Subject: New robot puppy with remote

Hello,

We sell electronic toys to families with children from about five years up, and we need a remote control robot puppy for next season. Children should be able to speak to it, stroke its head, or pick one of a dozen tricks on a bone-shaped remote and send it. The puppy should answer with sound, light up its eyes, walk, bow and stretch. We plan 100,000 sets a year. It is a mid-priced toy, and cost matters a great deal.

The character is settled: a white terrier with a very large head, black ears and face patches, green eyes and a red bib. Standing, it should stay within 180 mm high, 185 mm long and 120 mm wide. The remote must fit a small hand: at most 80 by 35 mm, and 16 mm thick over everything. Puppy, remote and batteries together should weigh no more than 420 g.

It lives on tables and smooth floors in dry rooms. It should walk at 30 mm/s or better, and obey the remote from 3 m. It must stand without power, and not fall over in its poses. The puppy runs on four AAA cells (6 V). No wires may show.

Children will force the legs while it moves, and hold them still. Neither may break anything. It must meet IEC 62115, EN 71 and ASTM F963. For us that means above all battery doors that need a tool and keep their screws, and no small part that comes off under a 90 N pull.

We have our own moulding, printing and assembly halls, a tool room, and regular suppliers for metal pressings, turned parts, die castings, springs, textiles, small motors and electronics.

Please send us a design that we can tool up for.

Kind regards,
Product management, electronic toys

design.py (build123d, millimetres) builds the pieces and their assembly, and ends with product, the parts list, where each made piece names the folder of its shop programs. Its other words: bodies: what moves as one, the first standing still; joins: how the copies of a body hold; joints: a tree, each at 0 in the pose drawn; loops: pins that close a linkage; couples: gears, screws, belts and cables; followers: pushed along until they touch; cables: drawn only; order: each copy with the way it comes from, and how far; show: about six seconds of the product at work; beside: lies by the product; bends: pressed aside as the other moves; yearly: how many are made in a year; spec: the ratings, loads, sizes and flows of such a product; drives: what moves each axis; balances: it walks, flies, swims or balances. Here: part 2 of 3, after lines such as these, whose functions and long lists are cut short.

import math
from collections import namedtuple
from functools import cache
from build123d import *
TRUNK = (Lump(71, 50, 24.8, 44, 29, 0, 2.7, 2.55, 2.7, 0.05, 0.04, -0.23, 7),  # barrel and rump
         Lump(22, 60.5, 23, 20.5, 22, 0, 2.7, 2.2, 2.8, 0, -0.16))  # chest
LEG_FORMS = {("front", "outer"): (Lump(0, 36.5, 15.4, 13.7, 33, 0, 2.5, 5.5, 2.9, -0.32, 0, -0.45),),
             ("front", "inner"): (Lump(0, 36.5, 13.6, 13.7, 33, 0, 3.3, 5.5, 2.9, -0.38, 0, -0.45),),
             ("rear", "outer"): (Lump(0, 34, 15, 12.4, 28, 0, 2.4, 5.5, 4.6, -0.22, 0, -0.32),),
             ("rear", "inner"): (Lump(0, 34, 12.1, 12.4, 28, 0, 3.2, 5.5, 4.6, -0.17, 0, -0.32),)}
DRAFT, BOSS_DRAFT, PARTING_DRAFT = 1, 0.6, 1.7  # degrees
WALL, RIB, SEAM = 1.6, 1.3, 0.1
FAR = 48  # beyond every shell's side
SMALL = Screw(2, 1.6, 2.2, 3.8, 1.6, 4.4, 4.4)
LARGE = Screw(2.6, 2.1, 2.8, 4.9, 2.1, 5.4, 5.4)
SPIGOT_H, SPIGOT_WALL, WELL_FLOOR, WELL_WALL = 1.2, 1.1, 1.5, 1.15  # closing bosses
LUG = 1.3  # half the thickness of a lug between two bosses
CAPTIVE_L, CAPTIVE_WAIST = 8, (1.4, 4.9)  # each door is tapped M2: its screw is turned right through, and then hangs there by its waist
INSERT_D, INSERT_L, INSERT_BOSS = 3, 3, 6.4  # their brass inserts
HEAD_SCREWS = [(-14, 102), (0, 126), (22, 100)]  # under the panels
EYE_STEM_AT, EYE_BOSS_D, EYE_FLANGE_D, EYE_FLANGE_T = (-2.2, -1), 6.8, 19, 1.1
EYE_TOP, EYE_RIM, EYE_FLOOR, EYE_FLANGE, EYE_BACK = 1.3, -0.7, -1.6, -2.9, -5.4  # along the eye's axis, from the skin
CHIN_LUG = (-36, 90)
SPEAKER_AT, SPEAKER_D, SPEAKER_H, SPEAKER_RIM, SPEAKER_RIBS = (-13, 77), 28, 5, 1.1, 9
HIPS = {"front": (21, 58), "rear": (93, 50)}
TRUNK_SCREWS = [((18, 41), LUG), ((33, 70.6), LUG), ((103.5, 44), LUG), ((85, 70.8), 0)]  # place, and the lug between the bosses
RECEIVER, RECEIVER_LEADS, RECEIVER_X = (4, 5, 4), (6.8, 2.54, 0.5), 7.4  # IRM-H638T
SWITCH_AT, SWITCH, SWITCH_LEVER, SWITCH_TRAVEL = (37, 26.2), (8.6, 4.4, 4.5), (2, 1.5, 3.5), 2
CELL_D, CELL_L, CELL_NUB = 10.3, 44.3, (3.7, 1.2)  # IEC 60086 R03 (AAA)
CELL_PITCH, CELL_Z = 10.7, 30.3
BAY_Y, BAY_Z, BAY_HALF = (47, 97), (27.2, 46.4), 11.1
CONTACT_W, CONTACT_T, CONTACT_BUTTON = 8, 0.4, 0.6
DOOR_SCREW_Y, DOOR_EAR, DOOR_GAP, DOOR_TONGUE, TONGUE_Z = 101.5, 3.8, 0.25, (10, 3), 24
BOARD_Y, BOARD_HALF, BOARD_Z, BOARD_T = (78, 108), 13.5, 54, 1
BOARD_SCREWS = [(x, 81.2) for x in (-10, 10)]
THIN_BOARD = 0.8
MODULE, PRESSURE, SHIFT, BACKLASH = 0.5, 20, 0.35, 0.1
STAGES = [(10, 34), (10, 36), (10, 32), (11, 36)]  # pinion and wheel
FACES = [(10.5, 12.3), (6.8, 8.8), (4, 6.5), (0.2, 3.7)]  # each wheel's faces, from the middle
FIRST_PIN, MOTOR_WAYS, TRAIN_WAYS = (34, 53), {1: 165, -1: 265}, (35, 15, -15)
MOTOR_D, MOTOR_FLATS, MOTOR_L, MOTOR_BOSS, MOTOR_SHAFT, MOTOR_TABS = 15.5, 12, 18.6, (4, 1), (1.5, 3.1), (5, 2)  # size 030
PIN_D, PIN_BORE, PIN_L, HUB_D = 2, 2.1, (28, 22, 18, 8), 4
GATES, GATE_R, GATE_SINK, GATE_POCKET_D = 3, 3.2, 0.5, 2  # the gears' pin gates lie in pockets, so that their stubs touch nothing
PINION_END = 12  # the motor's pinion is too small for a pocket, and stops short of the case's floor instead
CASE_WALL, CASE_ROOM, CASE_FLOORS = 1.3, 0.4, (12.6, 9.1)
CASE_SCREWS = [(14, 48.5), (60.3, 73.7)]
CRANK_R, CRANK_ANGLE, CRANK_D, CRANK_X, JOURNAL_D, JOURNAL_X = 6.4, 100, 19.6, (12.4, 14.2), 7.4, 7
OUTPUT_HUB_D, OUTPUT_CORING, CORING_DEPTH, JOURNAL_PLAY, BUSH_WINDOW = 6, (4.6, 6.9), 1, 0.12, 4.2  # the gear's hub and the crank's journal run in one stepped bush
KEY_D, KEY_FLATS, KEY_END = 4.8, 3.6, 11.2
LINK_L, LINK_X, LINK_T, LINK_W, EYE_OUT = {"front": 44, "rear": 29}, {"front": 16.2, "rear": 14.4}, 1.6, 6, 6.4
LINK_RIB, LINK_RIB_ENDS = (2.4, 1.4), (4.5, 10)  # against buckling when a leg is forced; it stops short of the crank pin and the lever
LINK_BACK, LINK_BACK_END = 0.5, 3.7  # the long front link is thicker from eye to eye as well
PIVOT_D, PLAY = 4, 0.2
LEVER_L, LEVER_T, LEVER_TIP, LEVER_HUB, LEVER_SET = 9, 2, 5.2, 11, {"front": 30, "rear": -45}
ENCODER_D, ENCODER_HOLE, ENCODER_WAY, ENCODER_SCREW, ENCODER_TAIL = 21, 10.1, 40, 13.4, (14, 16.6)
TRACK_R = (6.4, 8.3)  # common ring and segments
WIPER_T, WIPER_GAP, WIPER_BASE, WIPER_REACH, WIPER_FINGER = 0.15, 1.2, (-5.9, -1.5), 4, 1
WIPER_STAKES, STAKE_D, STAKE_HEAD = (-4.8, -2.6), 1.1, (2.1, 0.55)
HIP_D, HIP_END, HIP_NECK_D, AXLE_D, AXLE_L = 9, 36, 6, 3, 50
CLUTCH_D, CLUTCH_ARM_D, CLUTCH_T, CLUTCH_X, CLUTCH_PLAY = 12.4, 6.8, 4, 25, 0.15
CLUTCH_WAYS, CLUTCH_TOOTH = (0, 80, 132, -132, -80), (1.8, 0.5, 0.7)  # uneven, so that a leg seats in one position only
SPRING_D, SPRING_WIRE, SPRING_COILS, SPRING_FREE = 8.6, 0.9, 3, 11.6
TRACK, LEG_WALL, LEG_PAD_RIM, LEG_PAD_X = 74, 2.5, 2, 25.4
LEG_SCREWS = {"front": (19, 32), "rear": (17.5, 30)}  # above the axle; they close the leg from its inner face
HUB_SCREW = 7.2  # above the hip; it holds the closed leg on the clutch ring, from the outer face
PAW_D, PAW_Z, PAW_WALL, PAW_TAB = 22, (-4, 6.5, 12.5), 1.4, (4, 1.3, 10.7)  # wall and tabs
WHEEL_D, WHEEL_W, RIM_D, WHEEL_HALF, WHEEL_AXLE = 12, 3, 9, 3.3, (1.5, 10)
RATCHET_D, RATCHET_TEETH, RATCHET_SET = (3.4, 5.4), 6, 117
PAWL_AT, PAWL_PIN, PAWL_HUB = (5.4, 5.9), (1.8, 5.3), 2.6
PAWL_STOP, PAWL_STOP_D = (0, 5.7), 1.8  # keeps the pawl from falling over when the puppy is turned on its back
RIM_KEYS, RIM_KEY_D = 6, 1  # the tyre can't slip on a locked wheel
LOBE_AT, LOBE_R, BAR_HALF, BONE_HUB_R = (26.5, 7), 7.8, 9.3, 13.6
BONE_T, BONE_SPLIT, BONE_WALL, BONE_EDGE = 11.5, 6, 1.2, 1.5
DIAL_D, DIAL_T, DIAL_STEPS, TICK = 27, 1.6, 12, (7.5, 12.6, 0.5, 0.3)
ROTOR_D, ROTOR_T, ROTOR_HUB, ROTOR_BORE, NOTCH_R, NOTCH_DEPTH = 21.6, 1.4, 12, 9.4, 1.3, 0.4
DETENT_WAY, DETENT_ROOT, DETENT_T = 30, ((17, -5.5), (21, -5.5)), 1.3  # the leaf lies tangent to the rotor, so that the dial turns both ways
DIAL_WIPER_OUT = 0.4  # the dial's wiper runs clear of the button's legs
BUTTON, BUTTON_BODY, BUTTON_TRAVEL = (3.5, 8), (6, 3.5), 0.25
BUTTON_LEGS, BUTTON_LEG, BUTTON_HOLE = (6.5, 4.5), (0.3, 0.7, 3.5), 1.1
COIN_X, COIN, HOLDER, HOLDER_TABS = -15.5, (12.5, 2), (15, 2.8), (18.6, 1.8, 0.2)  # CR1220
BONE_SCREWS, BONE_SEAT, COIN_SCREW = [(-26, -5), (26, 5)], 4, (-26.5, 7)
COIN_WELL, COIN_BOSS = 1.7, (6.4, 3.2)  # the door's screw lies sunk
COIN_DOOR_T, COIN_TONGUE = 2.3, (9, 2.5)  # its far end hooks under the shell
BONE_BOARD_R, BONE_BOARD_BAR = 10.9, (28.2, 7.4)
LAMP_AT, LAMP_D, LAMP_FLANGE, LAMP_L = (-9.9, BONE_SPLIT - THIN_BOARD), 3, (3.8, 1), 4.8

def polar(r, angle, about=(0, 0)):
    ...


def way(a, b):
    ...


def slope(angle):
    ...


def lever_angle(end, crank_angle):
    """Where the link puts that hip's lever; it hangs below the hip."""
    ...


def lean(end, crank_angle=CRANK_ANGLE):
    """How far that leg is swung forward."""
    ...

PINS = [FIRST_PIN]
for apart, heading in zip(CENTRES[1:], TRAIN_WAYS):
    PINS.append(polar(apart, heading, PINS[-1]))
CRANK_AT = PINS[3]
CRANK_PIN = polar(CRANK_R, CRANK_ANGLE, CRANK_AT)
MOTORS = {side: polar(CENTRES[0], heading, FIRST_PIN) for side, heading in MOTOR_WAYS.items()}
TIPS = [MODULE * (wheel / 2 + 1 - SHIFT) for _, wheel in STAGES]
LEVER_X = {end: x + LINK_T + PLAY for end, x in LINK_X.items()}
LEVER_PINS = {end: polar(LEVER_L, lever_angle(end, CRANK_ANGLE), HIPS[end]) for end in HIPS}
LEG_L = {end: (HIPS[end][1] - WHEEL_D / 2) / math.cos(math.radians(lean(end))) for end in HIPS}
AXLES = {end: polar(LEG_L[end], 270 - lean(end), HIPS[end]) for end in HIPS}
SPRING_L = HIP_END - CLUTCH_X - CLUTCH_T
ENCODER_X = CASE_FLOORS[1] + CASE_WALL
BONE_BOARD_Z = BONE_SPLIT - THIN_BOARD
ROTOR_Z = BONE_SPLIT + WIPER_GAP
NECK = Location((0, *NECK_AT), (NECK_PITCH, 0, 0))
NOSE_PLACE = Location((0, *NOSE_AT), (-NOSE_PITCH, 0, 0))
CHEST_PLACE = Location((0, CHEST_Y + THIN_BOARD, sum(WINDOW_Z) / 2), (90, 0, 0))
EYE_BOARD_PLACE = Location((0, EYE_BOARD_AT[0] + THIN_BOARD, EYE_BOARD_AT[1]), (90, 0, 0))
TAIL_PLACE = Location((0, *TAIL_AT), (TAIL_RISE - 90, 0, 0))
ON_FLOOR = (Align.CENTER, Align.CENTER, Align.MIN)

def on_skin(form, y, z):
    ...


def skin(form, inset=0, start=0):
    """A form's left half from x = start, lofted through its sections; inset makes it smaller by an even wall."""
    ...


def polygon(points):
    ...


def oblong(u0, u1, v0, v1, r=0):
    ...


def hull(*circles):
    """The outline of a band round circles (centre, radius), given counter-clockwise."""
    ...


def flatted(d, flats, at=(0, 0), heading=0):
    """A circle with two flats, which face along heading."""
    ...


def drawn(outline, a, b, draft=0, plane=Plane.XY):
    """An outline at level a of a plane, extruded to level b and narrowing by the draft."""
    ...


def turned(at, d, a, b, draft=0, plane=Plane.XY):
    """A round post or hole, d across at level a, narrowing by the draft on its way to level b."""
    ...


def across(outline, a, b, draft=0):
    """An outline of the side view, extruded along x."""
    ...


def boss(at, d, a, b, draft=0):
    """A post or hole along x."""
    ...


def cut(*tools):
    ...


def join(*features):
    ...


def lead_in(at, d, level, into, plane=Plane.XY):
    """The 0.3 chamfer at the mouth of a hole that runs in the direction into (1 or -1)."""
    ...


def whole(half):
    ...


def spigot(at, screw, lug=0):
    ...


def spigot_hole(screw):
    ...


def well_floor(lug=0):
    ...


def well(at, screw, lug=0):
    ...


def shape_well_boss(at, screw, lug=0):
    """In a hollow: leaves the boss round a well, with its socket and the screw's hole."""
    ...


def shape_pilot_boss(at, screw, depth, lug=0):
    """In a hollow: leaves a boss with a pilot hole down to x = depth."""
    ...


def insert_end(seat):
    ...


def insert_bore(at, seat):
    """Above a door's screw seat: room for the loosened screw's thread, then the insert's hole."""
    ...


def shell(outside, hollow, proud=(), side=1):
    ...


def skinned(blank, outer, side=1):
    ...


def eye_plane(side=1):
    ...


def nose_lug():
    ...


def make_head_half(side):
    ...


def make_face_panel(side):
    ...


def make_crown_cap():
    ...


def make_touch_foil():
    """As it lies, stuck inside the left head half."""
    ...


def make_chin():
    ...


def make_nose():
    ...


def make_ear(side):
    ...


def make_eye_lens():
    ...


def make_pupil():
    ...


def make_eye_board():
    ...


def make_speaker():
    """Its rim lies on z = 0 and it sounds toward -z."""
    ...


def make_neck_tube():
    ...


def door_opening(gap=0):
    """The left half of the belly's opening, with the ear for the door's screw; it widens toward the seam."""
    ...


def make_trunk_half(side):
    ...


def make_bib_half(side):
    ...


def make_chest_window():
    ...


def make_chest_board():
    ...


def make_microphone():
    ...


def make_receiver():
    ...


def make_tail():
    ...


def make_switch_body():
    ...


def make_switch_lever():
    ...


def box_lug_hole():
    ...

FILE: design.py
def bay():
    (front, back), (low, top), edge = BAY_Y, BAY_Z, CELL_PITCH / 2 + CONTACT_W / 2
    slack = (top - low) * slope(0.5)
    with BuildPart() as room:
        add(drawn(oblong(-BAY_HALF, BAY_HALF, front - slack, back + slack), low, top, 0.5))
        for y, s, start in ((front, 1, low), (back, -1, CELL_Z + CONTACT_W / 2 + SEAM)):  # the contacts wedge behind these ribs
            near, far = y + s * CONTACT_T, y + s * (CONTACT_T + RIB)
            for x in (-1, 1):
                cut(drawn(oblong(*sorted((x * (edge - 0.8), x * (BAY_HALF + 1))), *sorted((near, far))), top, low, 0.5))
                cut(drawn(oblong(*sorted((x * (edge - slack), x * (BAY_HALF + 1))), *sorted((y - s, far))), top, low, 0.5))
            cut(drawn(oblong(edge - CELL_PITCH - slack, CELL_PITCH - edge + slack, *sorted((y - s, far))), top, start, 0.5))
    return room.part


def make_battery_box():
    (front, back), (low, top), (lug_y, lug_z) = BAY_Y, BAY_Z, TRUNK_SCREWS[2][0]
    half, lug, seat = BAY_HALF + RIB, LUG + (lug_z - low) * slope(0.5), low - WELL_FLOOR
    floor = seat + CAPTIVE_L + 1
    with BuildPart() as box:
        add(drawn(oblong(-half, half, front - RIB - 0.17, back + RIB + 0.17, 1), low, top + RIB, 0.5))
        add(drawn(oblong(-lug, lug, back, lug_y + 3.4), low, BOARD_Z, 0.5))  # lug; its top carries the board
        cut(across(oblong(back - 1, back + 2.5, top + RIB, BOARD_Z + 1), -3, 3))
        add(turned((0, DOOR_SCREW_Y), INSERT_BOSS, low, floor + WALL, DRAFT))
        for at in BOARD_SCREWS:
            add(turned(at, SMALL.boss, top + RIB, BOARD_Z, BOSS_DRAFT))
            cut(turned(at, SMALL.pilot + 0.05, BOARD_Z, top + RIB, BOSS_DRAFT), lead_in(at, SMALL.pilot, BOARD_Z, -1))
        cut(bay(), box_lug_hole(), insert_bore((0, DOOR_SCREW_Y), seat), turned((0, DOOR_SCREW_Y), SMALL.clear, insert_end(seat), floor))
        for x in (-CELL_PITCH / 2, CELL_PITCH / 2):  # the terminals' tabs
            cut(drawn(oblong(x - 1.4, x + 1.4, back - 1, back), top - 1, top + RIB))
    return box.part


@cache
def door_blank():
    cell_low = CELL_Z - CELL_D / 2
    keep = across(oblong(30, 120, -20, 40), 0, 20)
    with BuildPart() as blank:
        add(drawn(door_opening(DOOR_GAP), -15, BAY_Z[0]))
        cut(skin(TRUNK, WALL, -1))
        add(turned((0, DOOR_SCREW_Y), 2 * DOOR_EAR - 1, BAY_Z[0], 20, -DRAFT))
        for y in (BAY_Y[0] + 12, BAY_Y[1] - 12):  # ribs under the cells
            add(drawn(oblong(-1, 8, y - RIB / 2, y + RIB / 2), 20, cell_low, DRAFT))
        add(drawn(oblong(-1, RIB / 2 + 0.1, BAY_Y[0] + 3, BAY_Y[1] - 3), 20, cell_low + 1.5, DRAFT))  # a spine between the cells
        add(keep, mode=Mode.INTERSECT)
    return blank.part


def door_tongue():
    (wide, long), front = DOOR_TONGUE, BAY_Y[0]
    with BuildPart() as tongue:
        add(drawn(oblong(-wide / 2, wide / 2, front - long + 0.5, front + WALL), TONGUE_Z, TONGUE_Z + RIB))
        add(drawn(oblong(-wide / 2, wide / 2, front, front + WALL), TONGUE_Z - 1.2, TONGUE_Z))
    return tongue.part


def door_screw_seat(hole=SMALL.d):
    return turned((0, DOOR_SCREW_Y), SMALL.well, 15, BAY_Z[0] - WELL_FLOOR).fuse(turned((0, DOOR_SCREW_Y), hole, 20, BAY_Z[0]))


def make_battery_door():
    with BuildPart() as door:
        add(whole(skinned(door_blank(), skin(TRUNK))))
        add(door_tongue())
        cut(door_screw_seat())
    return door.part


def make_cell():
    with BuildPart() as cell:
        Cylinder(CELL_D / 2, CELL_L - CELL_NUB[1], align=ON_FLOOR)
        chamfer(cell.edges().filter_by(GeomType.CIRCLE), 0.45)
        Cylinder(CELL_NUB[0] / 2, CELL_L, align=ON_FLOOR)
    return cell.part


def make_contact(button=None, spring=None):
    """A plate with a button, a conical spring or both, at those places along x; a single one has a solder tab."""
    places, half = [x for x in (button, spring) if x is not None], CONTACT_W / 2
    spring_l = BAY_Y[1] - BAY_Y[0] - CELL_L - CONTACT_BUTTON - 2 * CONTACT_T + 0.3  # drawn into the cell that it presses
    with BuildPart() as contact:
        if len(places) > 1:
            add(drawn(oblong(min(places) - half, max(places) + half, -half, half, 0.8), 0, CONTACT_T))
        else:
            top = BAY_Z[1] - CELL_Z - CELL_PITCH
            join(drawn(oblong(-half, top, -half, half, 0.8), 0, CONTACT_T), drawn(oblong(0, top + RIB + 2.2, -1.25, 1.25), 0, CONTACT_T))
        if button is not None:
            add(turned((button, 0), 4.6, CONTACT_T, CONTACT_T + CONTACT_BUTTON, 45))
        if spring is not None:
            add(turned((spring, 0), 6, CONTACT_T, CONTACT_T + spring_l, 12))
            cut(turned((spring, 0), 5, CONTACT_T, CONTACT_T + spring_l, 12))
    return contact.part


def make_main_board():
    with BuildPart() as board:
        with BuildSketch():
            Polygon(*main_board_outline(), align=None)
            with Locations(*BOARD_SCREWS):
                Circle(SMALL.clear / 2, mode=Mode.SUBTRACT)
        extrude(amount=BOARD_T)
    return board.part


def main_board_outline():
    (front, back), w = BOARD_Y, BOARD_HALF
    return [(-w, front), (w, front), (w, back - 4), (w - 4, back), (4 - w, back), (-w, back - 4)]


# ---------------------------------------------------------------- drive
def teeth(count, shift):
    """An involute gear's outline, with a tooth on the x axis."""
    pitch, angle = MODULE * count / 2, math.radians(PRESSURE)
    base, root, tip = pitch * math.cos(angle), pitch - MODULE * (1.25 - shift), pitch + MODULE * (1 + shift - 0.05)
    involute = lambda a: math.tan(a) - a
    thick = (MODULE * (math.pi / 2 + 2 * shift * math.tan(angle)) - BACKLASH / 2) / (2 * pitch) + involute(angle)
    half = lambda r: math.degrees(thick - involute(math.acos(min(base / r, 1))))
    start = max(base, root)
    flank = [start, (start + tip) / 2, tip]
    edges = []
    for centre in (360 * k / count for k in range(count)):
        for s in (-1, 1):
            edges.append(Edge.make_three_point_arc(*(polar(r, centre + s * half(r)) for r in flank)))
            if start > root:
                edges.append(Edge.make_line(polar(root, centre + s * half(start)), polar(start, centre + s * half(start))))
        edges.append(Edge.make_line(polar(tip, centre - half(tip)), polar(tip, centre + half(tip))))
        edges.append(Edge.make_line(polar(root, centre + half(start)), polar(root, centre + 360 / count - half(start))))
    return Face(Wire(edges))


def gear_angles(side):
    """The angles at which the motor's pinion and the four wheels stand in mesh."""
    axes, angles = [MOTORS[side], *PINS], [CRANK_ANGLE]
    for k in (3, 2, 1, 0):
        (pinion, wheel), line = STAGES[k], way(axes[k], axes[k + 1])
        angles.insert(0, (line + 180 / pinion - (angles[0] - line - 180) * wheel / pinion) % 360)
    return angles


def make_pinion():
    with BuildPart() as pinion:
        add(drawn(teeth(STAGES[0][0], SHIFT), FACES[0][0] - SEAM, PINION_END))
        cut(turned((0, 0), MOTOR_SHAFT[0] - 0.06, 0, FAR))  # pressed onto the shaft's knurl, which is drawn plain
    return pinion.part


def make_compound_gear(k):
    """Wheel k with the next stage's pinion; z is the distance from the gearbox's middle."""
    (low, high), pinion_low = FACES[k], max(FACES[k + 1][0] - PLAY, FACES[3][0])
    with BuildPart() as gear:
        add(drawn(teeth(STAGES[k][1], -SHIFT), low, high))
        add(drawn(teeth(STAGES[k + 1][0], SHIFT), pinion_low, low))
        if k == 0:  # a plain collar, past the motors' ends
            add(turned((0, 0), 6.6, low, FACES[1][1] + 0.4, DRAFT))
        add(turned((0, 0), HUB_D, pinion_low + 0.1, SEAM, BOSS_DRAFT))
        add(turned((0, 0), HUB_D, high, high + 2 * SEAM))  # thrust face
        Hole(PIN_BORE / 2)
        cut(lead_in((0, 0), PIN_BORE, SEAM, 1), turned((0, 0), PIN_BORE + PLAY, SEAM, pinion_low + 0.3, BOSS_DRAFT))  # the hub is only a spacer
        cut(*(turned(polar(GATE_R, 360 * n / GATES), GATE_POCKET_D, high, high - GATE_SINK, DRAFT) for n in range(GATES)))
    return gear.part


def make_output_gear():
    (low, high), (hub, rim) = FACES[3], OUTPUT_CORING
    with BuildPart() as gear:
        add(drawn(teeth(STAGES[3][1], -SHIFT), low, high))
        with BuildSketch(Plane.XZ):  # cored from both faces, down to a web in the middle; the hub's face takes the thrust
            for z, s, start in ((low, 1, OUTPUT_HUB_D / 2), (high, -1, hub)):
                Polygon(*[(start, z), (rim, z), (rim - 0.2, z + s * CORING_DEPTH), (start + 0.2, z + s * CORING_DEPTH)][::s], align=None)
        revolve(axis=Axis.Z, mode=Mode.SUBTRACT)
        join(turned((0, 0), OUTPUT_HUB_D, high, JOURNAL_X), turned((0, 0), OUTPUT_HUB_D - 2 * SEAM, low, SEAM), drawn(flatted(KEY_D, KEY_FLATS, heading=90), JOURNAL_X, KEY_END))
        cut(turned((0, 0), PIN_BORE, 0, PIN_L[3] / 2 + 0.3), turned((0, 0), SMALL.pilot, KEY_END, 5.4), lead_in((0, 0), PIN_BORE, SEAM, 1), lead_in((0, 0), SMALL.pilot, KEY_END, -1))
    return gear.part


def wiper_lanes():
    return [math.sqrt(r * r - WIPER_REACH ** 2) for r in TRACK_R]


def shape_stakes(face, staked, turn=0, out=0):
    """Two studs under a face that hold a wiper; as moulded they are longer by what their heads take."""
    d, h = STAKE_HEAD
    lane = sum(wiper_lanes()) / 2 + out
    for at in (polar(lane, turn + 90, polar(u, turn)) for u in WIPER_STAKES):
        join(turned(at, STAKE_D, face, face - WIPER_T - (h if staked else h * (d / STAKE_D) ** 2)))
        if staked:
            join(turned(at, d, face - WIPER_T, face - WIPER_T - h))


def make_crank(staked=True):
    (low, high), end = CRANK_X, LINK_X["front"] + LINK_T + PLAY
    with BuildPart() as crank:
        join(turned((0, 0), CRANK_D, low, high), turned((0, 0), JOURNAL_D, JOURNAL_X, low, -BOSS_DRAFT), turned((CRANK_R, 0), PIVOT_D, high, end), turned((CRANK_R, 0), PIVOT_D + 1.2, high, LINK_X["rear"] - SEAM))
        cut(drawn(flatted(KEY_D + 0.06, KEY_FLATS + 0.06, heading=90), JOURNAL_X, KEY_END + SEAM))
        cut(turned((0, 0), SMALL.clear, KEY_END, high), turned((0, 0), SMALL.head + 0.3, low, high))
        cut(turned((CRANK_R, 0), SMALL.pilot, end, low + 0.9), lead_in((CRANK_R, 0), SMALL.pilot, end, -1))
        shape_stakes(low, staked)
    return crank.part


def wiper_bend():
    """The fingers' slope, and the radius of their two bends."""
    return math.degrees(math.atan2(WIPER_GAP - WIPER_T, WIPER_REACH - WIPER_BASE[1] - 0.6)), 0.6


def wiper_path():
    """The corners of the strip's middle line: heel, root, knee and tip."""
    angle, r = wiper_bend()
    knee = WIPER_GAP - WIPER_T / 2 + (r + WIPER_T / 2) * (1 / math.cos(math.radians(angle)) - 1)
    root = WIPER_REACH - (knee - WIPER_T / 2) / slope(angle)
    return [(WIPER_BASE[0], -WIPER_T / 2), (root, -WIPER_T / 2), (WIPER_REACH, -knee), polar(1, angle, (WIPER_REACH, -knee))]


def make_wiper():
    """Its base lies under z = 0; two joined fingers reach down to the board."""
    r, lanes, end = wiper_bend()[1], wiper_lanes(), WIPER_BASE[1]
    near, far = lanes[0] - WIPER_FINGER / 2, lanes[1] + WIPER_FINGER / 2
    with BuildPart() as wiper:
        with BuildSketch(Plane.XZ.offset(-far)):
            with BuildLine():
                FilletPolyline(*wiper_path(), radius=r + WIPER_T / 2)
            trace(line_width=WIPER_T)
        extrude(amount=far - near)
        cut(drawn(oblong(end, 2 * WIPER_REACH, near + WIPER_FINGER, far - WIPER_FINGER), -2, 1))
        with Locations(*[(u, sum(lanes) / 2) for u in WIPER_STAKES]):
            Cylinder(STAKE_D / 2 + 0.05, 1, mode=Mode.SUBTRACT)
    return wiper.part


def make_encoder_board():
    with BuildPart() as board:
        with BuildSketch():
            Circle(ENCODER_D / 2)
            Rectangle(ENCODER_TAIL[1], ENCODER_TAIL[0], align=(Align.MIN, Align.CENTER))
            Circle(ENCODER_HOLE / 2, mode=Mode.SUBTRACT)
            with Locations((ENCODER_SCREW, 0)):
                Circle(SMALL.clear / 2, mode=Mode.SUBTRACT)
        extrude(amount=THIN_BOARD)
    return board.part


def make_link(end):
    with BuildPart() as link:
        with BuildSketch():
            with Locations((0, 0), (LINK_L[end], 0)):
                Circle(EYE_OUT / 2)
            Rectangle(LINK_L[end], LINK_W, align=(Align.MIN, Align.CENTER))
        extrude(amount=LINK_T)
        add(drawn(oblong(LINK_RIB_ENDS[0], LINK_L[end] - LINK_RIB_ENDS[1], -LINK_RIB[0] / 2, LINK_RIB[0] / 2, 0.8), LINK_T, LINK_T + LINK_RIB[1], DRAFT))
        if end == "front":
            add(drawn(oblong(LINK_BACK_END, LINK_L[end] - LINK_BACK_END, -LINK_W / 2, LINK_W / 2), 0, -LINK_BACK))
        with Locations((0, 0, LINK_T), (LINK_L[end], 0, LINK_T)):
            CounterSinkHole((PIVOT_D + PLAY) / 2, (PIVOT_D + PLAY) / 2 + 0.3, counter_sink_angle=90)
    return link.part


def clutch_teeth(start=0, grow=0):
    """Radial ridges on the hip shaft's shoulder; grown, they are the clutch ring's grooves."""
    (base, crest, high), outer = CLUTCH_TOOTH, HIP_D / 2 + (0.3 if grow else -0.15)
    section = polygon([(s * (w / 2 + grow), CLUTCH_X + h) for s, w, h in ((-1, base, 0), (1, base, 0), (1, crest, high + 5 * grow), (-1, crest, high + 5 * grow))])
    return [across(section, HIP_NECK_D / 2 - 0.3, outer).rotate(Axis.Z, start + turn) for turn in CLUTCH_WAYS]


def make_hip_shaft(end, side=1):
    """z is the distance from the dog's middle; the lever points along x. The teeth set the leg's angle to the lever, so there is a left and a right one."""
    low, pin = LEVER_X[end], (LEVER_L, 0)
    bore = AXLE_D + PLAY + (0.14 if end == "rear" else 0)  # the front stub has the bore's draft, the rear axle none
    with BuildPart() as shaft:
        add(drawn(hull(((0, 0), LEVER_HUB / 2), (pin, LEVER_TIP / 2)), low, low + LEVER_T))
        join(turned(pin, PIVOT_D, low, LINK_X[end] - SEAM), turned((0, 0), HIP_D + 0.06, low + LEVER_T, CLUTCH_X, BOSS_DRAFT))
        add(turned((0, 0), HIP_NECK_D, CLUTCH_X, HIP_END, BOSS_DRAFT))
        chamfer(shaft.edges().sort_by(Axis.Z)[-1], 0.3)
        add(clutch_teeth(180 - LEVER_SET[end]))
        cut(turned((0, 0), bore, low, AXLE_L / 2 + 0.3, BOSS_DRAFT), lead_in((0, 0), bore, low, 1))
        cut(turned((0, 0), LARGE.pilot + 0.05, HIP_END, HIP_END - 9, BOSS_DRAFT), lead_in((0, 0), LARGE.pilot, HIP_END, -1), turned(pin, SMALL.pilot, 0, HIP_END))
        if side < 0:
            mirror(about=Plane.XZ, mode=Mode.REPLACE)
    return shaft.part


def hub_outline(at=(0, 0), heading=0, grow=0):
    """The clutch ring with its arm, which keys it in the leg."""
    return hull((at, CLUTCH_D / 2 + grow), (polar(HUB_SCREW, heading, at), CLUTCH_ARM_D / 2 + grow))


def make_clutch_ring():
    """z is the distance from the dog's middle; x runs up the leg. The post takes the screw from the leg's outer face."""
    top, post, seam = CLUTCH_X + CLUTCH_T, (HUB_SCREW, 0), TRACK / 2
    with BuildPart() as ring:
        add(drawn(hub_outline(), CLUTCH_X, top, DRAFT))
        chamfer(ring.faces().sort_by(Axis.Z)[-1].edges(), 0.3)
        join(turned(post, SMALL.boss + 0.2, top, seam, BOSS_DRAFT), turned(post, spigot_hole(SMALL) - SEAM, seam, seam + SPIGOT_H, BOSS_DRAFT))
        cut(turned((0, 0), HIP_NECK_D + CLUTCH_PLAY, CLUTCH_X, top), *clutch_teeth(grow=0.02))
        cut(turned(post, SMALL.pilot + 0.05, seam + SPIGOT_H, top + 2, BOSS_DRAFT), lead_in(post, SMALL.pilot, seam + SPIGOT_H, -1), turned(post, 2.4, CLUTCH_X, top + 0.6, DRAFT))
    return ring.part


def make_clutch_spring():
    with BuildPart() as spring:
        Cylinder(SPRING_D / 2, SPRING_L, align=ON_FLOOR)
        Hole(SPRING_D / 2 - SPRING_WIRE)
    return spring.part


def can(side, grow):
    return flatted(MOTOR_D + 2 * grow, MOTOR_FLATS + 2 * grow, MOTORS[side], MOTOR_WAYS[side])


def train_outlines(grow):
    first, second, third, last = ((at, tip + grow) for at, tip in zip(PINS, TIPS))
    return hull(first, second), hull(second, last, third)


@cache
def case_outside(side):
    deep, shallow = (x + CASE_WALL for x in CASE_FLOORS)
    grow, hip, encoder = CASE_ROOM + CASE_WALL, HIPS["front"], polar(ENCODER_SCREW, ENCODER_WAY, CRANK_AT)
    with BuildPart() as case:
        join(*(across(outline, 0, shallow, BOSS_DRAFT) for outline in train_outlines(grow)))
        join(boss(FIRST_PIN, 2 * (TIPS[0] + grow) + 0.1, 0, deep, BOSS_DRAFT), *(across(can(s, 0.2 + CASE_WALL), 0, deep, BOSS_DRAFT) for s in MOTORS))
        join(*(boss(at, SMALL.boss, shallow - 1, length / 2 + 1.4, DRAFT) for at, length in zip(PINS[:2], PIN_L)))
        join(boss(hip, 4.6, deep, LEVER_X["front"] - SEAM, DRAFT), boss(hip, AXLE_D, LEVER_X["front"] - SEAM, LEG_PAD_X - 1, BOSS_DRAFT))  # the front hip's stub
        join(boss(CRANK_AT, ENCODER_HOLE - SEAM, shallow, shallow + THIN_BOARD - SEAM), across(hull((encoder, 2.4), (polar(8, ENCODER_WAY, CRANK_AT), 1.2)), 0, shallow, BOSS_DRAFT))
        for (at, _), toward in zip(TRUNK_SCREWS, (FIRST_PIN, FIRST_PIN)):  # ears between the trunk's bosses
            add(across(hull((at, 3.8), (toward, 5)), 0, LUG))
            cut(boss(at, spigot_hole(LARGE), 0, LUG))
        for at, toward in zip(CASE_SCREWS, (MOTORS[1], PINS[2])):
            add(across(hull((at, 2.4), (toward, 2)), 0, 8 if side > 0 else 2, BOSS_DRAFT))
            cut(boss(at, SMALL.pilot + SEAM, 9, 0, BOSS_DRAFT) if side > 0 else boss(at, SMALL.clear, 0, 9))
        cut(boss(encoder, SMALL.pilot + 0.05, shallow, 1.5, BOSS_DRAFT), lead_in(encoder, SMALL.pilot, shallow, -1, Plane.YZ))
        cut(boss(CRANK_AT, JOURNAL_D + JOURNAL_PLAY, JOURNAL_X - SEAM, FAR, -BOSS_DRAFT))  # the outer step of the crank's bush
    return case.part


@cache
def case_hollow(side):
    deep, shallow = CASE_FLOORS
    with BuildPart() as room:
        join(*(across(outline, -1, shallow, BOSS_DRAFT) for outline in train_outlines(CASE_ROOM)))
        add(boss(FIRST_PIN, 2 * (TIPS[0] + CASE_ROOM) + 0.1, -1, deep, BOSS_DRAFT))
        for s in MOTORS:  # each can's cradle, with a ledge for its end
            join(across(can(s, 0.16), -1, MOTOR_L / 2 + 0.05, BOSS_DRAFT), across(can(s, -0.9), 0, deep, BOSS_DRAFT))
        third = FACES[2][1] + 3 * SEAM
        cut(boss(PINS[2], SMALL.boss, third, FAR).cut(boss(PINS[1], 2 * TIPS[1] + PLAY + 0.5, 0, FAR)))
        # The bush's inner step bears the output gear's hub and face. It is open only where the third wheel passes.
        thrust, step = FACES[3][1] + SEAM, JOURNAL_X - SEAM
        window = across(oblong(0, JOURNAL_D, -BUSH_WINDOW / 2, BUSH_WINDOW / 2).moved(Location(CRANK_AT, way(CRANK_AT, PINS[2]))), thrust, step, BOSS_DRAFT)
        cut(boss(CRANK_AT, JOURNAL_D + 2.8, thrust, FAR, -BOSS_DRAFT).cut(boss(PINS[2], 2 * (TIPS[2] + CASE_ROOM), 0, step), window))
        join(boss(CRANK_AT, OUTPUT_HUB_D + JOURNAL_PLAY, 0, step), lead_in(CRANK_AT, OUTPUT_HUB_D + JOURNAL_PLAY, thrust, 1, Plane.YZ))
        for at, length, (_, face) in zip(PINS[:3], PIN_L, FACES):
            join(boss(at, PIN_D + 0.04, 0, length / 2 + SEAM), lead_in(at, PIN_D + 0.04, face + 3 * SEAM, 1, Plane.YZ))
        # a slot for the leads of the motor whose back lies in this half
        add(across(oblong(5, MOTOR_D / 2 + 3, -1.6, 1.6).moved(Location(MOTORS[-side], MOTOR_WAYS[-side] + 90 * side)), -1, deep, BOSS_DRAFT))
    return room.part


def make_gearbox_half(side):
    return shell(case_outside(side), case_hollow(side), side=side)


def make_motor():
    """The can's front lies on z = 0 and its flats face along x."""
    with BuildPart() as motor:
        add(drawn(flatted(MOTOR_D, MOTOR_FLATS), 0, -MOTOR_L))
        add(turned((0, 0), MOTOR_BOSS[0], MOTOR_BOSS[1], -MOTOR_L - MOTOR_BOSS[1]))
        cut(turned((0, 0), MOTOR_SHAFT[0] + 0.04, -3, 2))
        with Locations(*[(1.5, s * MOTOR_TABS[0], -MOTOR_L - MOTOR_TABS[1]) for s in (-1, 1)]):
            Box(1.5, 0.3, MOTOR_TABS[1], align=ON_FLOOR)
    return motor.part


def make_pin(d, low, high):
    with BuildPart() as pin:
        add(turned((0, 0), d, low, high))
        chamfer(pin.edges().filter_by(GeomType.CIRCLE), d / 10)
    return pin.part


def shape_pan_head(size):
    with BuildPart() as head:
        Cylinder(size.head / 2, size.head_h, align=ON_FLOOR)
        fillet(head.edges().sort_by(Axis.Z)[-1], size.head_h / 2.2)
        with Locations((0, 0, size.head_h)):
            for turn in (0, 90):  # cross recess
                Box(size.head / 1.8, size.d / 4, size.head_h, rotation=(0, 0, turn), mode=Mode.SUBTRACT)
    add(head.part)


def make_screw(size, length, washer=0):
    """A thread-forming pan-head screw, with a collar of that diameter if it has one."""
    with BuildPart() as screw:
        shape_pan_head(size)
        if washer:
            Cylinder(washer / 2, size.d / 4, align=ON_FLOOR)
        join(turned((0, 0), size.d, 0, 0.8 * size.d - length), turned((0, 0), size.d, 0.8 * size.d - length, -length, 26.5))
    return screw.part


def make_captive_screw():
    waist_d, waist_l = CAPTIVE_WAIST
    with BuildPart() as screw:
        shape_pan_head(SMALL)
        join(turned((0, 0), waist_d, 0, -waist_l), turned((0, 0), SMALL.d, -waist_l, -CAPTIVE_L))
        chamfer(screw.edges().sort_by(Axis.Z)[0], 0.25)
    return screw.part


def make_insert():
    with BuildPart() as insert:
        Cylinder(INSERT_D / 2, INSERT_L, align=(Align.CENTER, Align.CENTER, Align.MAX))
        Hole(SMALL.d / 2)
    return insert.part


# ---------------------------------------------------------------- legs: z runs up the leg from the wheel's axle
def leg_screws(end):
    return [(0, z) for z in LEG_SCREWS[end]]


def hub_screw(end):
    return 0, LEG_L[end] + HUB_SCREW


@cache
def leg_outside(end, half):
    hip, pad, floor = (0, LEG_L[end]), TRACK / 2 - LEG_PAD_X, TRACK / 2 - CLUTCH_X - CLUTCH_T
    with BuildPart() as leg:
        add(skin(LEG_FORMS[end, half]))
        if half == "inner":  # a pad with the clutch ring's pocket
            add(across(hub_outline(hip, 90, LEG_PAD_RIM), pad, 4, -4))
            cut(across(hub_outline(hip, 90), floor, pad + 2, -DRAFT), *(well(at, SMALL) for at in leg_screws(end)))
        else:
            cut(well(hub_screw(end), SMALL))
    return leg.part


def paw_tab(s, gap=0):
    wide, out, low = PAW_TAB
    return across(oblong(*sorted((s * (PAW_D / 2 - 1.2), s * (PAW_D / 2 + out + gap))), low - gap, PAW_Z[2] + gap), 0, wide + gap, DRAFT)


@cache
def leg_hollow(end, half):
    form, hip, floor = LEG_FORMS[end, half], (0, LEG_L[end]), TRACK / 2 - CLUTCH_X - CLUTCH_T
    with BuildPart() as room:
        add(skin(form, LEG_WALL, -1))
        cut(across(oblong(-25, 25, PAW_Z[2] - 3.1, PAW_Z[2] + RIB + SEAM), 22, -1, 0.5))  # a collar round the paw
        join(turned((0, 0), PAW_D + 2 * SEAM, 0, PAW_Z[2] + SEAM), turned((0, 0), PAW_D - 2 * PAW_WALL, 0, PAW_Z[2] + 3), *(paw_tab(s, SEAM) for s in (-1, 1)))
        if half == "inner":  # the pocket's floor, with a way through for the spring and the ring's post
            cut(across(hub_outline(hip, 90, LEG_WALL), floor - WELL_FLOOR, FAR, -DRAFT))
            add(across(hull((hip, SPRING_D / 2 + 0.5), (hub_screw(end), SMALL.boss / 2 + 0.3)), floor, floor - WELL_FLOOR, -DRAFT))
            for at in leg_screws(end):
                shape_well_boss(at, SMALL)
        else:
            shape_well_boss(hub_screw(end), SMALL)
            for at in leg_screws(end):
                shape_pilot_boss(at, SMALL, on_skin(form, *at)[0].X - 1.8)
    return room.part


def leg_spigots(end, half):
    return [spigot(at, SMALL) for at in leg_screws(end) if half == "outer"]


def make_leg_half(end, half):
    return shell(leg_outside(end, half), leg_hollow(end, half), leg_spigots(end, half))


def paw_dome(inset, top):
    (low, knee, _), r = PAW_Z, PAW_D / 2 - inset
    with BuildPart() as dome:
        with BuildSketch(Plane.XZ):
            with BuildLine():
                Spline((0, low + inset), (0.7 * r, low + inset + 0.36 * (knee - low - inset)), (r, knee), tangents=((1, 0), (0.15, 1)))
                Polyline((r, knee), (r, top), (0, top), (0, low + inset))
            make_face()
        revolve(axis=Axis.Z)
    return dome.part


@cache
def paw_outside():
    with BuildPart() as paw:
        add(paw_dome(0, PAW_Z[2] + 1))
        add(across(oblong(-20, 20, -10, PAW_Z[2]), 0, 20, DRAFT), mode=Mode.INTERSECT)
        join(boss((0, 0), RATCHET_D[1] + 2.6, 0, WHEEL_HALF + 1.1, 3), *(paw_tab(s) for s in (-1, 1)))  # cheek and tabs
    return paw.part


@cache
def paw_hollow():
    face = WHEEL_HALF + SEAM
    with BuildPart() as room:
        add(paw_dome(PAW_WALL, PAW_Z[2] + 1))
        cut(boss((0, 0), WHEEL_AXLE[0] + 2.4, face, 20, -DRAFT), boss(PAWL_STOP, PAWL_STOP_D, WHEEL_W / 2 + 2 * PLAY, 20, -BOSS_DRAFT))
        join(boss((0, 0), WHEEL_D + 0.8, -1, WHEEL_W / 2 + PLAY), boss((0, 0), RATCHET_D[1] + 0.6, 0, face), boss((0, 0), WHEEL_AXLE[0] + 0.03, 0, WHEEL_AXLE[1] / 2 + SEAM))
        for at in ((s * PAWL_AT[0], PAWL_AT[1]) for s in (-1, 1)):  # one cheek serves both sides, so it has the pawl's pocket twice
            cut(boss(at, PAWL_PIN[0] + 2.2, face, 20, -DRAFT))
            add(boss(at, PAWL_PIN[0] + PLAY, 0, PAWL_PIN[1] + 2 * PLAY))
    return room.part


def make_paw_cheek():
    return shell(paw_outside(), paw_hollow())


def make_wheel():
    (root, tip), step = (d / 2 for d in RATCHET_D), 360 / RATCHET_TEETH
    with BuildPart() as wheel:
        Cylinder(RIM_D / 2, WHEEL_W)
        with PolarLocations(RIM_D / 2, RIM_KEYS):
            Cylinder(RIM_KEY_D / 2, WHEEL_W)
        add(turned((0, 0), RATCHET_D[0], 0, -WHEEL_HALF))
        add(drawn(polygon([polar(r, RATCHET_SET + k * step + land) for k in range(RATCHET_TEETH) for r, land in ((root, 0), (tip, 0), (tip, 8))]), 0, WHEEL_HALF))
        Hole((WHEEL_AXLE[0] + PLAY) / 2)
    return wheel.part

def make_tyre():
    with BuildPart() as tyre:
        Cylinder(WHEEL_D / 2, WHEEL_W)
        fillet(tyre.edges().filter_by(GeomType.CIRCLE), 0.8)
        Hole(RIM_D / 2 - 0.12)  # stretched over the rim
        with PolarLocations(RIM_D / 2, RIM_KEYS):
            Hole(RIM_KEY_D / 2)
    return tyre.part


def make_pawl():
    """About its pivot; its tip lies behind a tooth of the ratchet."""
    root, tip = (d / 2 for d in RATCHET_D)
    local = lambda p: (p[0] - PAWL_AT[0], p[1] - PAWL_AT[1])
    low, high = local(polar(root + 0.08, RATCHET_SET - 3)), local(polar(tip + 0.3, RATCHET_SET - 3))
    heading = way((0, 0), low)
    with BuildPart() as pawl:
        join(turned((0, 0), PAWL_HUB, -WHEEL_HALF, WHEEL_HALF), turned((0, 0), PAWL_PIN[0], -PAWL_PIN[1], PAWL_PIN[1]))
        add(drawn(polygon([polar(0.2, heading + 90), low, high, polar(1.2, heading - 90)]), WHEEL_W / 2 + PLAY, WHEEL_HALF))
    return pawl.part


# ---------------------------------------------------------------- bone: z runs from its back to its face
def bone_body(inset, level):
    """From the split to a level, with draft."""
    with BuildPart() as body:
        add(drawn(oblong(-LOBE_AT[0], LOBE_AT[0], inset - BAR_HALF, BAR_HALF - inset), BONE_SPLIT, level, DRAFT))
        add(drawn(oblong(-LOBE_AT[0] - 3.2 + inset, LOBE_AT[0] + 3.2 - inset, -LOBE_AT[1], LOBE_AT[1]), BONE_SPLIT, level, DRAFT))
        add(turned((0, 0), 2 * (BONE_HUB_R - inset), BONE_SPLIT, level, DRAFT))
        for at in ((u * LOBE_AT[0], v * LOBE_AT[1]) for u in (-1, 1) for v in (-1, 1)):
            add(turned(at, 2 * (LOBE_R - inset), BONE_SPLIT, level, DRAFT))
    return body.part


def lamp_notch():
    """The lamp looks out between the halves."""
    return drawn(hull(*(((0, z), LAMP_D / 2 + SEAM) for z in (LAMP_AT[1], BONE_SPLIT))), -LAMP_AT[0], BONE_HUB_R + 1, plane=Plane.XZ)


def bone_shell(level, inward):
    with BuildPart() as half:
        add(bone_body(0, level))
        fillet(half.faces().filter_by(Plane.XY).sort_by(Axis.Z)[-1 if inward < 0 else 0].edges(), BONE_EDGE)
        cut(bone_body(BONE_WALL, level + inward * BONE_WALL))
        cut(lamp_notch())
    return half.part


def make_bone_front():
    floor = BONE_T - BONE_WALL
    with BuildPart() as front:
        add(bone_shell(BONE_T, -1))
        cut(turned((0, 0), ROTOR_HUB + PLAY, floor, BONE_T), lead_in((0, 0), ROTOR_HUB + PLAY, BONE_T, -1))
        for at in BONE_SCREWS:
            add(turned(at, SMALL.boss, BONE_SPLIT, floor, -DRAFT))
            cut(turned(at, SMALL.pilot, BONE_SPLIT, floor + 0.3), lead_in(at, SMALL.pilot, BONE_SPLIT, 1))
        join(*(turned(at, 1.6, floor, BONE_SPLIT + 1) for at in DETENT_ROOT))
    return front.part


def coin_door_outline(gap=0):
    return hull(((COIN_X, 0), COIN[0] / 2 + 0.75 + gap), (COIN_SCREW, 3.4 + gap))


def coin_door_seat(start):
    return drawn(coin_door_outline(1.5 * SEAM), start, COIN_DOOR_T + SEAM), turned(COIN_SCREW, COIN_BOSS[0] + 2 * PLAY, start, COIN_BOSS[1])


def coin_door_edge():
    """The door's end that is furthest from its screw."""
    return COIN_X + COIN[0] / 2 + 0.75


def make_bone_back():
    ledge = BONE_BOARD_Z - SEAM
    with BuildPart() as back:
        add(bone_shell(0, 1))
        for at in BONE_SCREWS:
            add(turned(at, SMALL.well + 2, BONE_WALL, BONE_BOARD_Z, DRAFT))
        add(turned(COIN_SCREW, 9.4, BONE_WALL, ledge, DRAFT))
        add(turned(COIN_SCREW, INSERT_BOSS, ledge, insert_end(COIN_WELL), DRAFT))
        cut(*coin_door_seat(0), insert_bore(COIN_SCREW, COIN_WELL))
        for at in BONE_SCREWS:
            cut(turned(at, SMALL.well, BONE_SEAT, 0, -BOSS_DRAFT), turned(at, SMALL.clear, 0, BONE_SPLIT))
    return back.part


def make_coin_door(hole=SMALL.d):
    wide, long = COIN_TONGUE
    with BuildPart() as door:
        add(drawn(coin_door_outline(), 0, COIN_DOOR_T))
        add(drawn(oblong(COIN_X, coin_door_edge() + long, -wide / 2, wide / 2, 1.5), BONE_WALL + SEAM / 2, COIN_DOOR_T))
        add(turned(COIN_SCREW, COIN_BOSS[0], COIN_DOOR_T, COIN_BOSS[1]))
        cut(turned(COIN_SCREW, SMALL.well, 0, COIN_WELL), turned(COIN_SCREW, hole, 0, COIN_BOSS[1]))
    return door.part


def make_dial():
    inner, outer, wide, deep = TICK
    low = BONE_T + 1.5 * SEAM
    with BuildPart() as dial:
        add(turned((0, 0), DIAL_D, low, low + DIAL_T))
        fillet(dial.edges().sort_by(Axis.Z)[-1], 0.6)
        with BuildSketch(Plane.XY.offset(low + DIAL_T)):
            with PolarLocations((inner + outer) / 2, DIAL_STEPS, 180 / DIAL_STEPS):
                Rectangle(outer - inner, wide)
        extrude(amount=-deep, mode=Mode.SUBTRACT)
        join(turned((0, 0), ROTOR_BORE - 0.06, low, BONE_T - 1.1), drawn(oblong(0, ROTOR_HUB / 2 - 0.3, -0.7, 0.7), low, BONE_T - 0.9))  # spigot and key
        Hole(BUTTON[0] / 2 + PLAY)
    return dial.part


def dial_tracks():
    return [math.hypot(WIPER_REACH, lane + DIAL_WIPER_OUT) for lane in wiper_lanes()]


def dial_wiper_turn():
    """At each notch the wiper's outer finger stands in the middle of a segment, half a step from the notches' lines."""
    step = 360 / DIAL_STEPS
    return (step / 2 - way((0, 0), (WIPER_REACH, wiper_lanes()[1] + DIAL_WIPER_OUT))) % step


def make_rotor(staked=True):
    with BuildPart() as rotor:
        with BuildSketch(Plane.XY.offset(ROTOR_Z)):
            Circle(ROTOR_D / 2)
            with PolarLocations(ROTOR_D / 2 + NOTCH_R - NOTCH_DEPTH, DIAL_STEPS):
                Circle(NOTCH_R, mode=Mode.SUBTRACT)
        extrude(amount=ROTOR_T)
        join(turned((0, 0), ROTOR_HUB + 2, ROTOR_Z, BONE_T - BONE_WALL - SEAM), turned((0, 0), ROTOR_HUB, ROTOR_Z, BONE_T + 1.5 * SEAM))
        cut(turned((0, 0), ROTOR_BORE + 0.04, BONE_T + 1, ROTOR_Z, BOSS_DRAFT))
        cut(drawn(oblong(0, ROTOR_HUB, -0.75, 0.75), BONE_T + 1, BONE_T - 1))
        shape_stakes(ROTOR_Z, staked, dial_wiper_turn(), DIAL_WIPER_OUT)
    return rotor.part


def make_detent():
    """A leaf on two pegs, whose nose is drawn a little into a notch of the rotor."""
    nose = polar(ROTOR_D / 2 + NOTCH_R - NOTCH_DEPTH - 0.35, DETENT_WAY)
    elbow, low, high = polar(ROTOR_D / 2 + 1.6, DETENT_WAY), ROTOR_Z, ROTOR_Z + 2.2
    with BuildPart() as detent:
        add(drawn(hull((nose, NOTCH_R - 0.1), (elbow, DETENT_T / 2 + 0.3)), low, high))
        add(drawn(hull((elbow, DETENT_T / 2), (DETENT_ROOT[0], DETENT_T / 2)), low, high))
        add(drawn(hull(*((at, 1.8) for at in DETENT_ROOT)), BONE_SPLIT, BONE_T - BONE_WALL))  # its root lies between board and shell
        cut(*(turned(at, 1.54, BONE_SPLIT, BONE_T) for at in DETENT_ROOT))
    return detent.part


def make_bone_board():
    with BuildPart() as board:
        with BuildSketch():
            Circle(BONE_BOARD_R)
            Rectangle(2 * BONE_BOARD_BAR[0], 2 * BONE_BOARD_BAR[1])
            with Locations(*BONE_SCREWS):
                Circle(SMALL.clear / 2, mode=Mode.SUBTRACT)
            with Locations(COIN_SCREW):
                Rectangle(INSERT_BOSS + 0.6, INSERT_BOSS + 0.6, mode=Mode.SUBTRACT)
            with GridLocations(*BUTTON_LEGS, 2, 2):
                Circle(BUTTON_HOLE / 2, mode=Mode.SUBTRACT)
            with Locations((0, LAMP_AT[0] + SEAM)):
                Rectangle(LAMP_FLANGE[0] + 2 * PLAY, LAMP_L, align=(Align.CENTER, Align.MAX), mode=Mode.SUBTRACT)
        extrude(amount=THIN_BOARD)
    return board.part


def make_coin_holder():
    with BuildPart() as holder:
        Cylinder(HOLDER[0] / 2, HOLDER[1], align=ON_FLOOR)
        with Locations((0, 0, HOLDER[1])):
            Box(*HOLDER_TABS, align=(Align.CENTER, Align.CENTER, Align.MAX))  # solder tabs
        cut(turned((0, 0), COIN[0] + PLAY, 0, COIN[1]))
    return holder.part


def make_coin_cell():
    with BuildPart() as cell:
        Cylinder(COIN[0] / 2, COIN[1], align=ON_FLOOR)
        chamfer(cell.edges().filter_by(GeomType.CIRCLE), 0.2)
    return cell.part


def make_button_body():
    (wide, high), (apart_x, apart_y), (leg_t, leg_w, leg_l) = BUTTON_BODY, BUTTON_LEGS, BUTTON_LEG
    with BuildPart() as body:
        Box(wide, wide, high, align=ON_FLOOR)
        with Locations((0, 0, 1)):  # four legs leave the body's sides and pass through the board
            with GridLocations(0, apart_y, 1, 2):
                Box(apart_x, leg_w, leg_t, align=(Align.CENTER, Align.CENTER, Align.MAX))
            with GridLocations(apart_x, apart_y, 2, 2):
                Box(leg_t, leg_w, leg_l + 1, align=(Align.CENTER, Align.CENTER, Align.MAX))
        cut(turned((0, 0), BUTTON[0] + SEAM, high, high - 1 - BUTTON_TRAVEL))
    return body.part


def make_button():
    with BuildPart() as button:
        add(turned((0, 0), BUTTON[0], BUTTON_BODY[1] - 1, BUTTON[1]))
        fillet(button.edges().sort_by(Axis.Z)[-1], 0.3)
    return button.part


def make_lamp():
    with BuildPart() as lamp:  # without its two legs, which are soldered to the board
        Cylinder(LAMP_D / 2, LAMP_L, align=ON_FLOOR)
        fillet(lamp.edges().sort_by(Axis.Z)[-1], LAMP_D / 2 - 0.05)
        Cylinder(LAMP_FLANGE[0] / 2, LAMP_FLANGE[1], align=ON_FLOOR)
    return lamp.part


# ---------------------------------------------------------------- assembly
SIDES = {"left": 1, "right": -1}
LEGS = [(end, side) for end in HIPS for side in SIDES.values()]


def on_axis(at, side, heading=0, x=0):
    """A place in the side view, x from the middle: its z points out of that side and its x along the heading."""
    return Plane((side * x, *at), (0, *polar(1, heading)), (side, 0, 0)).location


def facing(origin, z_dir, x_dir=(1, 0, 0)):
    return Plane(origin, x_dir, z_dir).location


def leg_place(end, side, half="outer"):
    """A leg's frame, with x toward that half."""
    turn = 0 if (side > 0) == (half == "outer") else 180
    return Location((side * TRACK / 2, *AXLES[end]), (-lean(end), 0, turn))


def wheel_place(end, side, at=(0, 0)):
    return leg_place(end, side, "outer" if side > 0 else "inner") * on_axis(at, 1)


def motor_place(side):
    return on_axis(MOTORS[side], side, MOTOR_WAYS[side], MOTOR_L / 2)


def encoder_place(side):
    return on_axis(CRANK_AT, side, ENCODER_WAY, ENCODER_X)


def link_place(end, side):
    return on_axis(CRANK_PIN, side, way(CRANK_PIN, LEVER_PINS[end]), LINK_X[end])


def lever_place(end, side):
    return on_axis(HIPS[end], side, lever_angle(end, CRANK_ANGLE))


def cell_place(x, z, nub):
    """A cell whose nub points rearward (1) or forward (-1)."""
    return facing((x, BAY_Y[nub > 0] - nub * (CONTACT_T + CONTACT_BUTTON + CELL_L), z), (0, nub, 0), (0, 0, 1))


if __name__ == "__main__":
    left, right, low, high = CELL_PITCH / 2, -CELL_PITCH / 2, CELL_Z, CELL_Z + CELL_PITCH
    meshed = {side: gear_angles(side) for side in MOTORS}
    lens, pupil, cell, bridge = make_eye_lens(), make_pupil(), make_cell(), make_contact(0, CELL_PITCH)
    motor, shaft, pinion = make_motor(), make_pin(MOTOR_SHAFT[0], -2.9, MOTOR_SHAFT[1]), make_pinion()
    gears, crank, wiper, encoder = [*map(make_compound_gear, range(3)), make_output_gear()], make_crank(), make_wiper(), make_encoder_board()
    links, captive, insert = {end: make_link(end) for end in HIPS}, make_captive_screw(), make_insert()
    halves = {(end, half): make_leg_half(end, half) for end, half in LEG_FORMS}
    ring, spring, cheek, wheel, tyre, pawl = make_clutch_ring(), make_clutch_spring(), make_paw_cheek(), make_wheel(), make_tyre(), make_pawl()
    wheel_axle = make_pin(WHEEL_AXLE[0], 0, WHEEL_AXLE[1])
    small, longer, head_screw, trunk_screw = make_screw(SMALL, 6), make_screw(SMALL, 8), make_screw(LARGE, 8), make_screw(LARGE, 10)
    link_screw, hip_screw = make_screw(SMALL._replace(head_h=1.2), 4, EYE_OUT - 1), make_screw(LARGE, 8, SPRING_D + 0.4)
    assembly = Compound(children=[
        Location() * make_trunk_half(1),  # Left trunk half-1
        Location() * make_trunk_half(-1),  # Right trunk half-1
        *[on_axis(at, -1, x=well_floor(lug)) * trunk_screw for at, lug in TRUNK_SCREWS],  # Trunk screw
        Location() * make_bib_half(1),  # Left bib half-1
        Location() * make_bib_half(-1),  # Right bib half-1
        Location() * make_chest_window(),  # Chest window-1
        CHEST_PLACE * make_chest_board(),  # Chest board-1
        CHEST_PLACE * Location((0, 0, THIN_BOARD)) * make_microphone(),  # Microphone-1
        CHEST_PLACE * Location((RECEIVER_X, 0, THIN_BOARD)) * make_receiver(),  # Infrared receiver-1
        TAIL_PLACE * make_tail(),  # Tail-1
        Location((0, *SWITCH_AT)) * make_switch_body(),  # Switch body-1
        Location((SWITCH_TRAVEL / 2, *SWITCH_AT)) * make_switch_lever(),  # Switch lever-1
        Location() * make_battery_box(),  # Battery box-1
        Location() * make_battery_door(),  # Battery door-1
        facing((0, DOOR_SCREW_Y, BAY_Z[0] - WELL_FLOOR), (0, 0, -1)) * captive,  # Door screw-1
        facing((0, DOOR_SCREW_Y, BAY_Z[0] - WELL_FLOOR + CAPTIVE_WAIST[1]), (0, 0, -1)) * insert,  # Door insert-1
        *[cell_place(*place) * cell for place in ((left, high, 1), (right, high, -1), (left, low, -1), (right, low, 1))],  # Cell
        facing((left, BAY_Y[0], low), (0, 1, 0), (0, 0, 1)) * bridge,  # Bridge contact-1
        facing((right, BAY_Y[0], high), (0, 1, 0), (0, 0, -1)) * bridge,  # Bridge contact-2
        facing((right, BAY_Y[1], low), (0, -1, 0)) * bridge,  # Bridge contact-3
        facing((left, BAY_Y[1], high), (0, -1, 0), (0, 0, 1)) * make_contact(button=0),  # Plus contact-1
        facing((right, BAY_Y[1], high), (0, -1, 0), (0, 0, 1)) * make_contact(spring=0),  # Minus contact-1
        Location((0, 0, BOARD_Z)) * make_main_board(),  # Main board-1
        *[Location((*at, BOARD_Z + BOARD_T)) * small for at in BOARD_SCREWS],  # Board screw
        NECK * make_neck_tube(),  # Neck tube-1
        Location() * make_head_half(1),  # Left head half-1
        Location() * make_head_half(-1),  # Right head half-1
        *[on_axis(at, -1, x=well_floor()) * head_screw for at in HEAD_SCREWS],  # Head screw
        Location() * make_face_panel(1),  # Left face panel-1
        Location() * make_face_panel(-1),  # Right face panel-1
        Location() * make_crown_cap(),  # Crown cap-1
        Location() * make_touch_foil(),  # Touch foil-1
        Location() * make_chin(),  # Chin-1
        NOSE_PLACE * make_nose(),  # Nose-1
        *[on_axis(at, -1, x=LUG) * longer for at in (CHIN_LUG, nose_lug())],  # Muzzle screw
        Location() * make_ear(1),  # Left ear-1
        Location() * make_ear(-1),  # Right ear-1
        *[eye_plane(side).location * lens for side in MOTORS],  # Eye lens
        *[eye_plane(side).location * pupil for side in MOTORS],  # Pupil
        *[eye_plane(side).location * facing((*EYE_STEM_AT, EYE_BACK), (0, 0, -1)) * link_screw for side in MOTORS],  # Eye screw
        EYE_BOARD_PLACE * make_eye_board(),  # Eye board-1
        Location((0, *SPEAKER_AT)) * make_speaker(),  # Speaker-1
        Location() * make_gearbox_half(1),  # Left gearbox half-1
        Location() * make_gearbox_half(-1),  # Right gearbox half-1
        *[on_axis(at, -1, x=2) * small for at in CASE_SCREWS],  # Gearbox screw
        *[motor_place(side) * motor for side in MOTORS],  # Motor
        *[on_axis(MOTORS[side], side, 0, MOTOR_L / 2) * shaft for side in MOTORS],  # Motor shaft
        *[on_axis(MOTORS[side], side, meshed[side][0]) * pinion for side in MOTORS],  # Motor pinion
        *[on_axis(PINS[0], side, meshed[side][1]) * gears[0] for side in MOTORS],  # First gear
        *[on_axis(PINS[1], side, meshed[side][2]) * gears[1] for side in MOTORS],  # Second gear
        *[on_axis(PINS[2], side, meshed[side][3]) * gears[2] for side in MOTORS],  # Third gear
        *[on_axis(PINS[3], side, meshed[side][4]) * gears[3] for side in MOTORS],  # Output gear
        on_axis(PINS[0], 1, x=-PIN_L[0] / 2) * make_pin(PIN_D, 0, PIN_L[0]),  # First pin-1
        on_axis(PINS[1], 1, x=-PIN_L[1] / 2) * make_pin(PIN_D, 0, PIN_L[1]),  # Second pin-1
        on_axis(PINS[2], 1, x=-PIN_L[2] / 2) * make_pin(PIN_D, 0, PIN_L[2]),  # Third pin-1
        on_axis(PINS[3], 1, x=-PIN_L[3] / 2) * make_pin(PIN_D, 0, PIN_L[3]),  # Output pin-1
        *[encoder_place(side) * encoder for side in MOTORS],  # Encoder board
        *[on_axis(polar(ENCODER_SCREW, ENCODER_WAY, CRANK_AT), side, x=ENCODER_X + THIN_BOARD) * small for side in MOTORS],  # Encoder screw
        *[on_axis(CRANK_AT, side, CRANK_ANGLE) * crank for side in MOTORS],  # Crank
        *[on_axis(CRANK_AT, side, CRANK_ANGLE, CRANK_X[0]) * wiper for side in MOTORS],  # Wiper
        *[on_axis(CRANK_AT, side, x=CRANK_X[0]) * small for side in MOTORS],  # Crank screw
        *[link_place("front", side) * links["front"] for side in MOTORS],  # Front link
        *[link_place("rear", side) * links["rear"] for side in MOTORS],  # Rear link
        *[on_axis(CRANK_PIN, side, x=LEVER_X["front"]) * link_screw for side in MOTORS],  # Crank pin screw
        *[on_axis(LEVER_PINS[end], -side, x=SEAM - LINK_X[end]) * link_screw for end, side in LEGS],  # Lever screw
        lever_place("front", 1) * make_hip_shaft("front"),  # Front hip shaft-1
        lever_place("front", -1) * make_hip_shaft("front", -1),  # Right front hip shaft-1
        lever_place("rear", 1) * make_hip_shaft("rear"),  # Rear hip shaft-1
        lever_place("rear", -1) * make_hip_shaft("rear", -1),  # Right rear hip shaft-1
        on_axis(HIPS["rear"], 1, x=-AXLE_L / 2) * make_pin(AXLE_D, 0, AXLE_L),  # Rear axle-1
        *[on_axis(HIPS[end], side, 90 - lean(end)) * ring for end, side in LEGS],  # Clutch ring
        *[on_axis(HIPS[end], side, x=CLUTCH_X + CLUTCH_T) * spring for end, side in LEGS],  # Clutch spring
        *[on_axis(HIPS[end], side, x=HIP_END) * hip_screw for end, side in LEGS],  # Hip screw
        *[leg_place("front", side) * halves["front", "outer"] for side in MOTORS],  # Front leg outer half
        *[leg_place("front", side, "inner") * halves["front", "inner"] for side in MOTORS],  # Front leg inner half
        *[leg_place("rear", side) * halves["rear", "outer"] for side in MOTORS],  # Rear leg outer half
        *[leg_place("rear", side, "inner") * halves["rear", "inner"] for side in MOTORS],  # Rear leg inner half
        *[leg_place(end, side, "inner") * on_axis(at, 1, x=well_floor()) * small for end, side in LEGS for at in leg_screws(end)],  # Leg screw
        *[leg_place(end, side) * on_axis(hub_screw(end), 1, x=well_floor()) * longer for end, side in LEGS],  # Hub screw
        *[leg_place(end, side, half) * cheek for end, side in LEGS for half in ("inner", "outer")],  # Paw cheek
        *[wheel_place(end, side) * wheel for end, side in LEGS],  # Wheel
        *[wheel_place(end, side) * tyre for end, side in LEGS],  # Tyre
        *[wheel_place(end, side) * Location((0, 0, -WHEEL_AXLE[1] / 2)) * wheel_axle for end, side in LEGS],  # Wheel axle
        *[wheel_place(end, side, PAWL_AT) * pawl for end, side in LEGS],  # Pawl
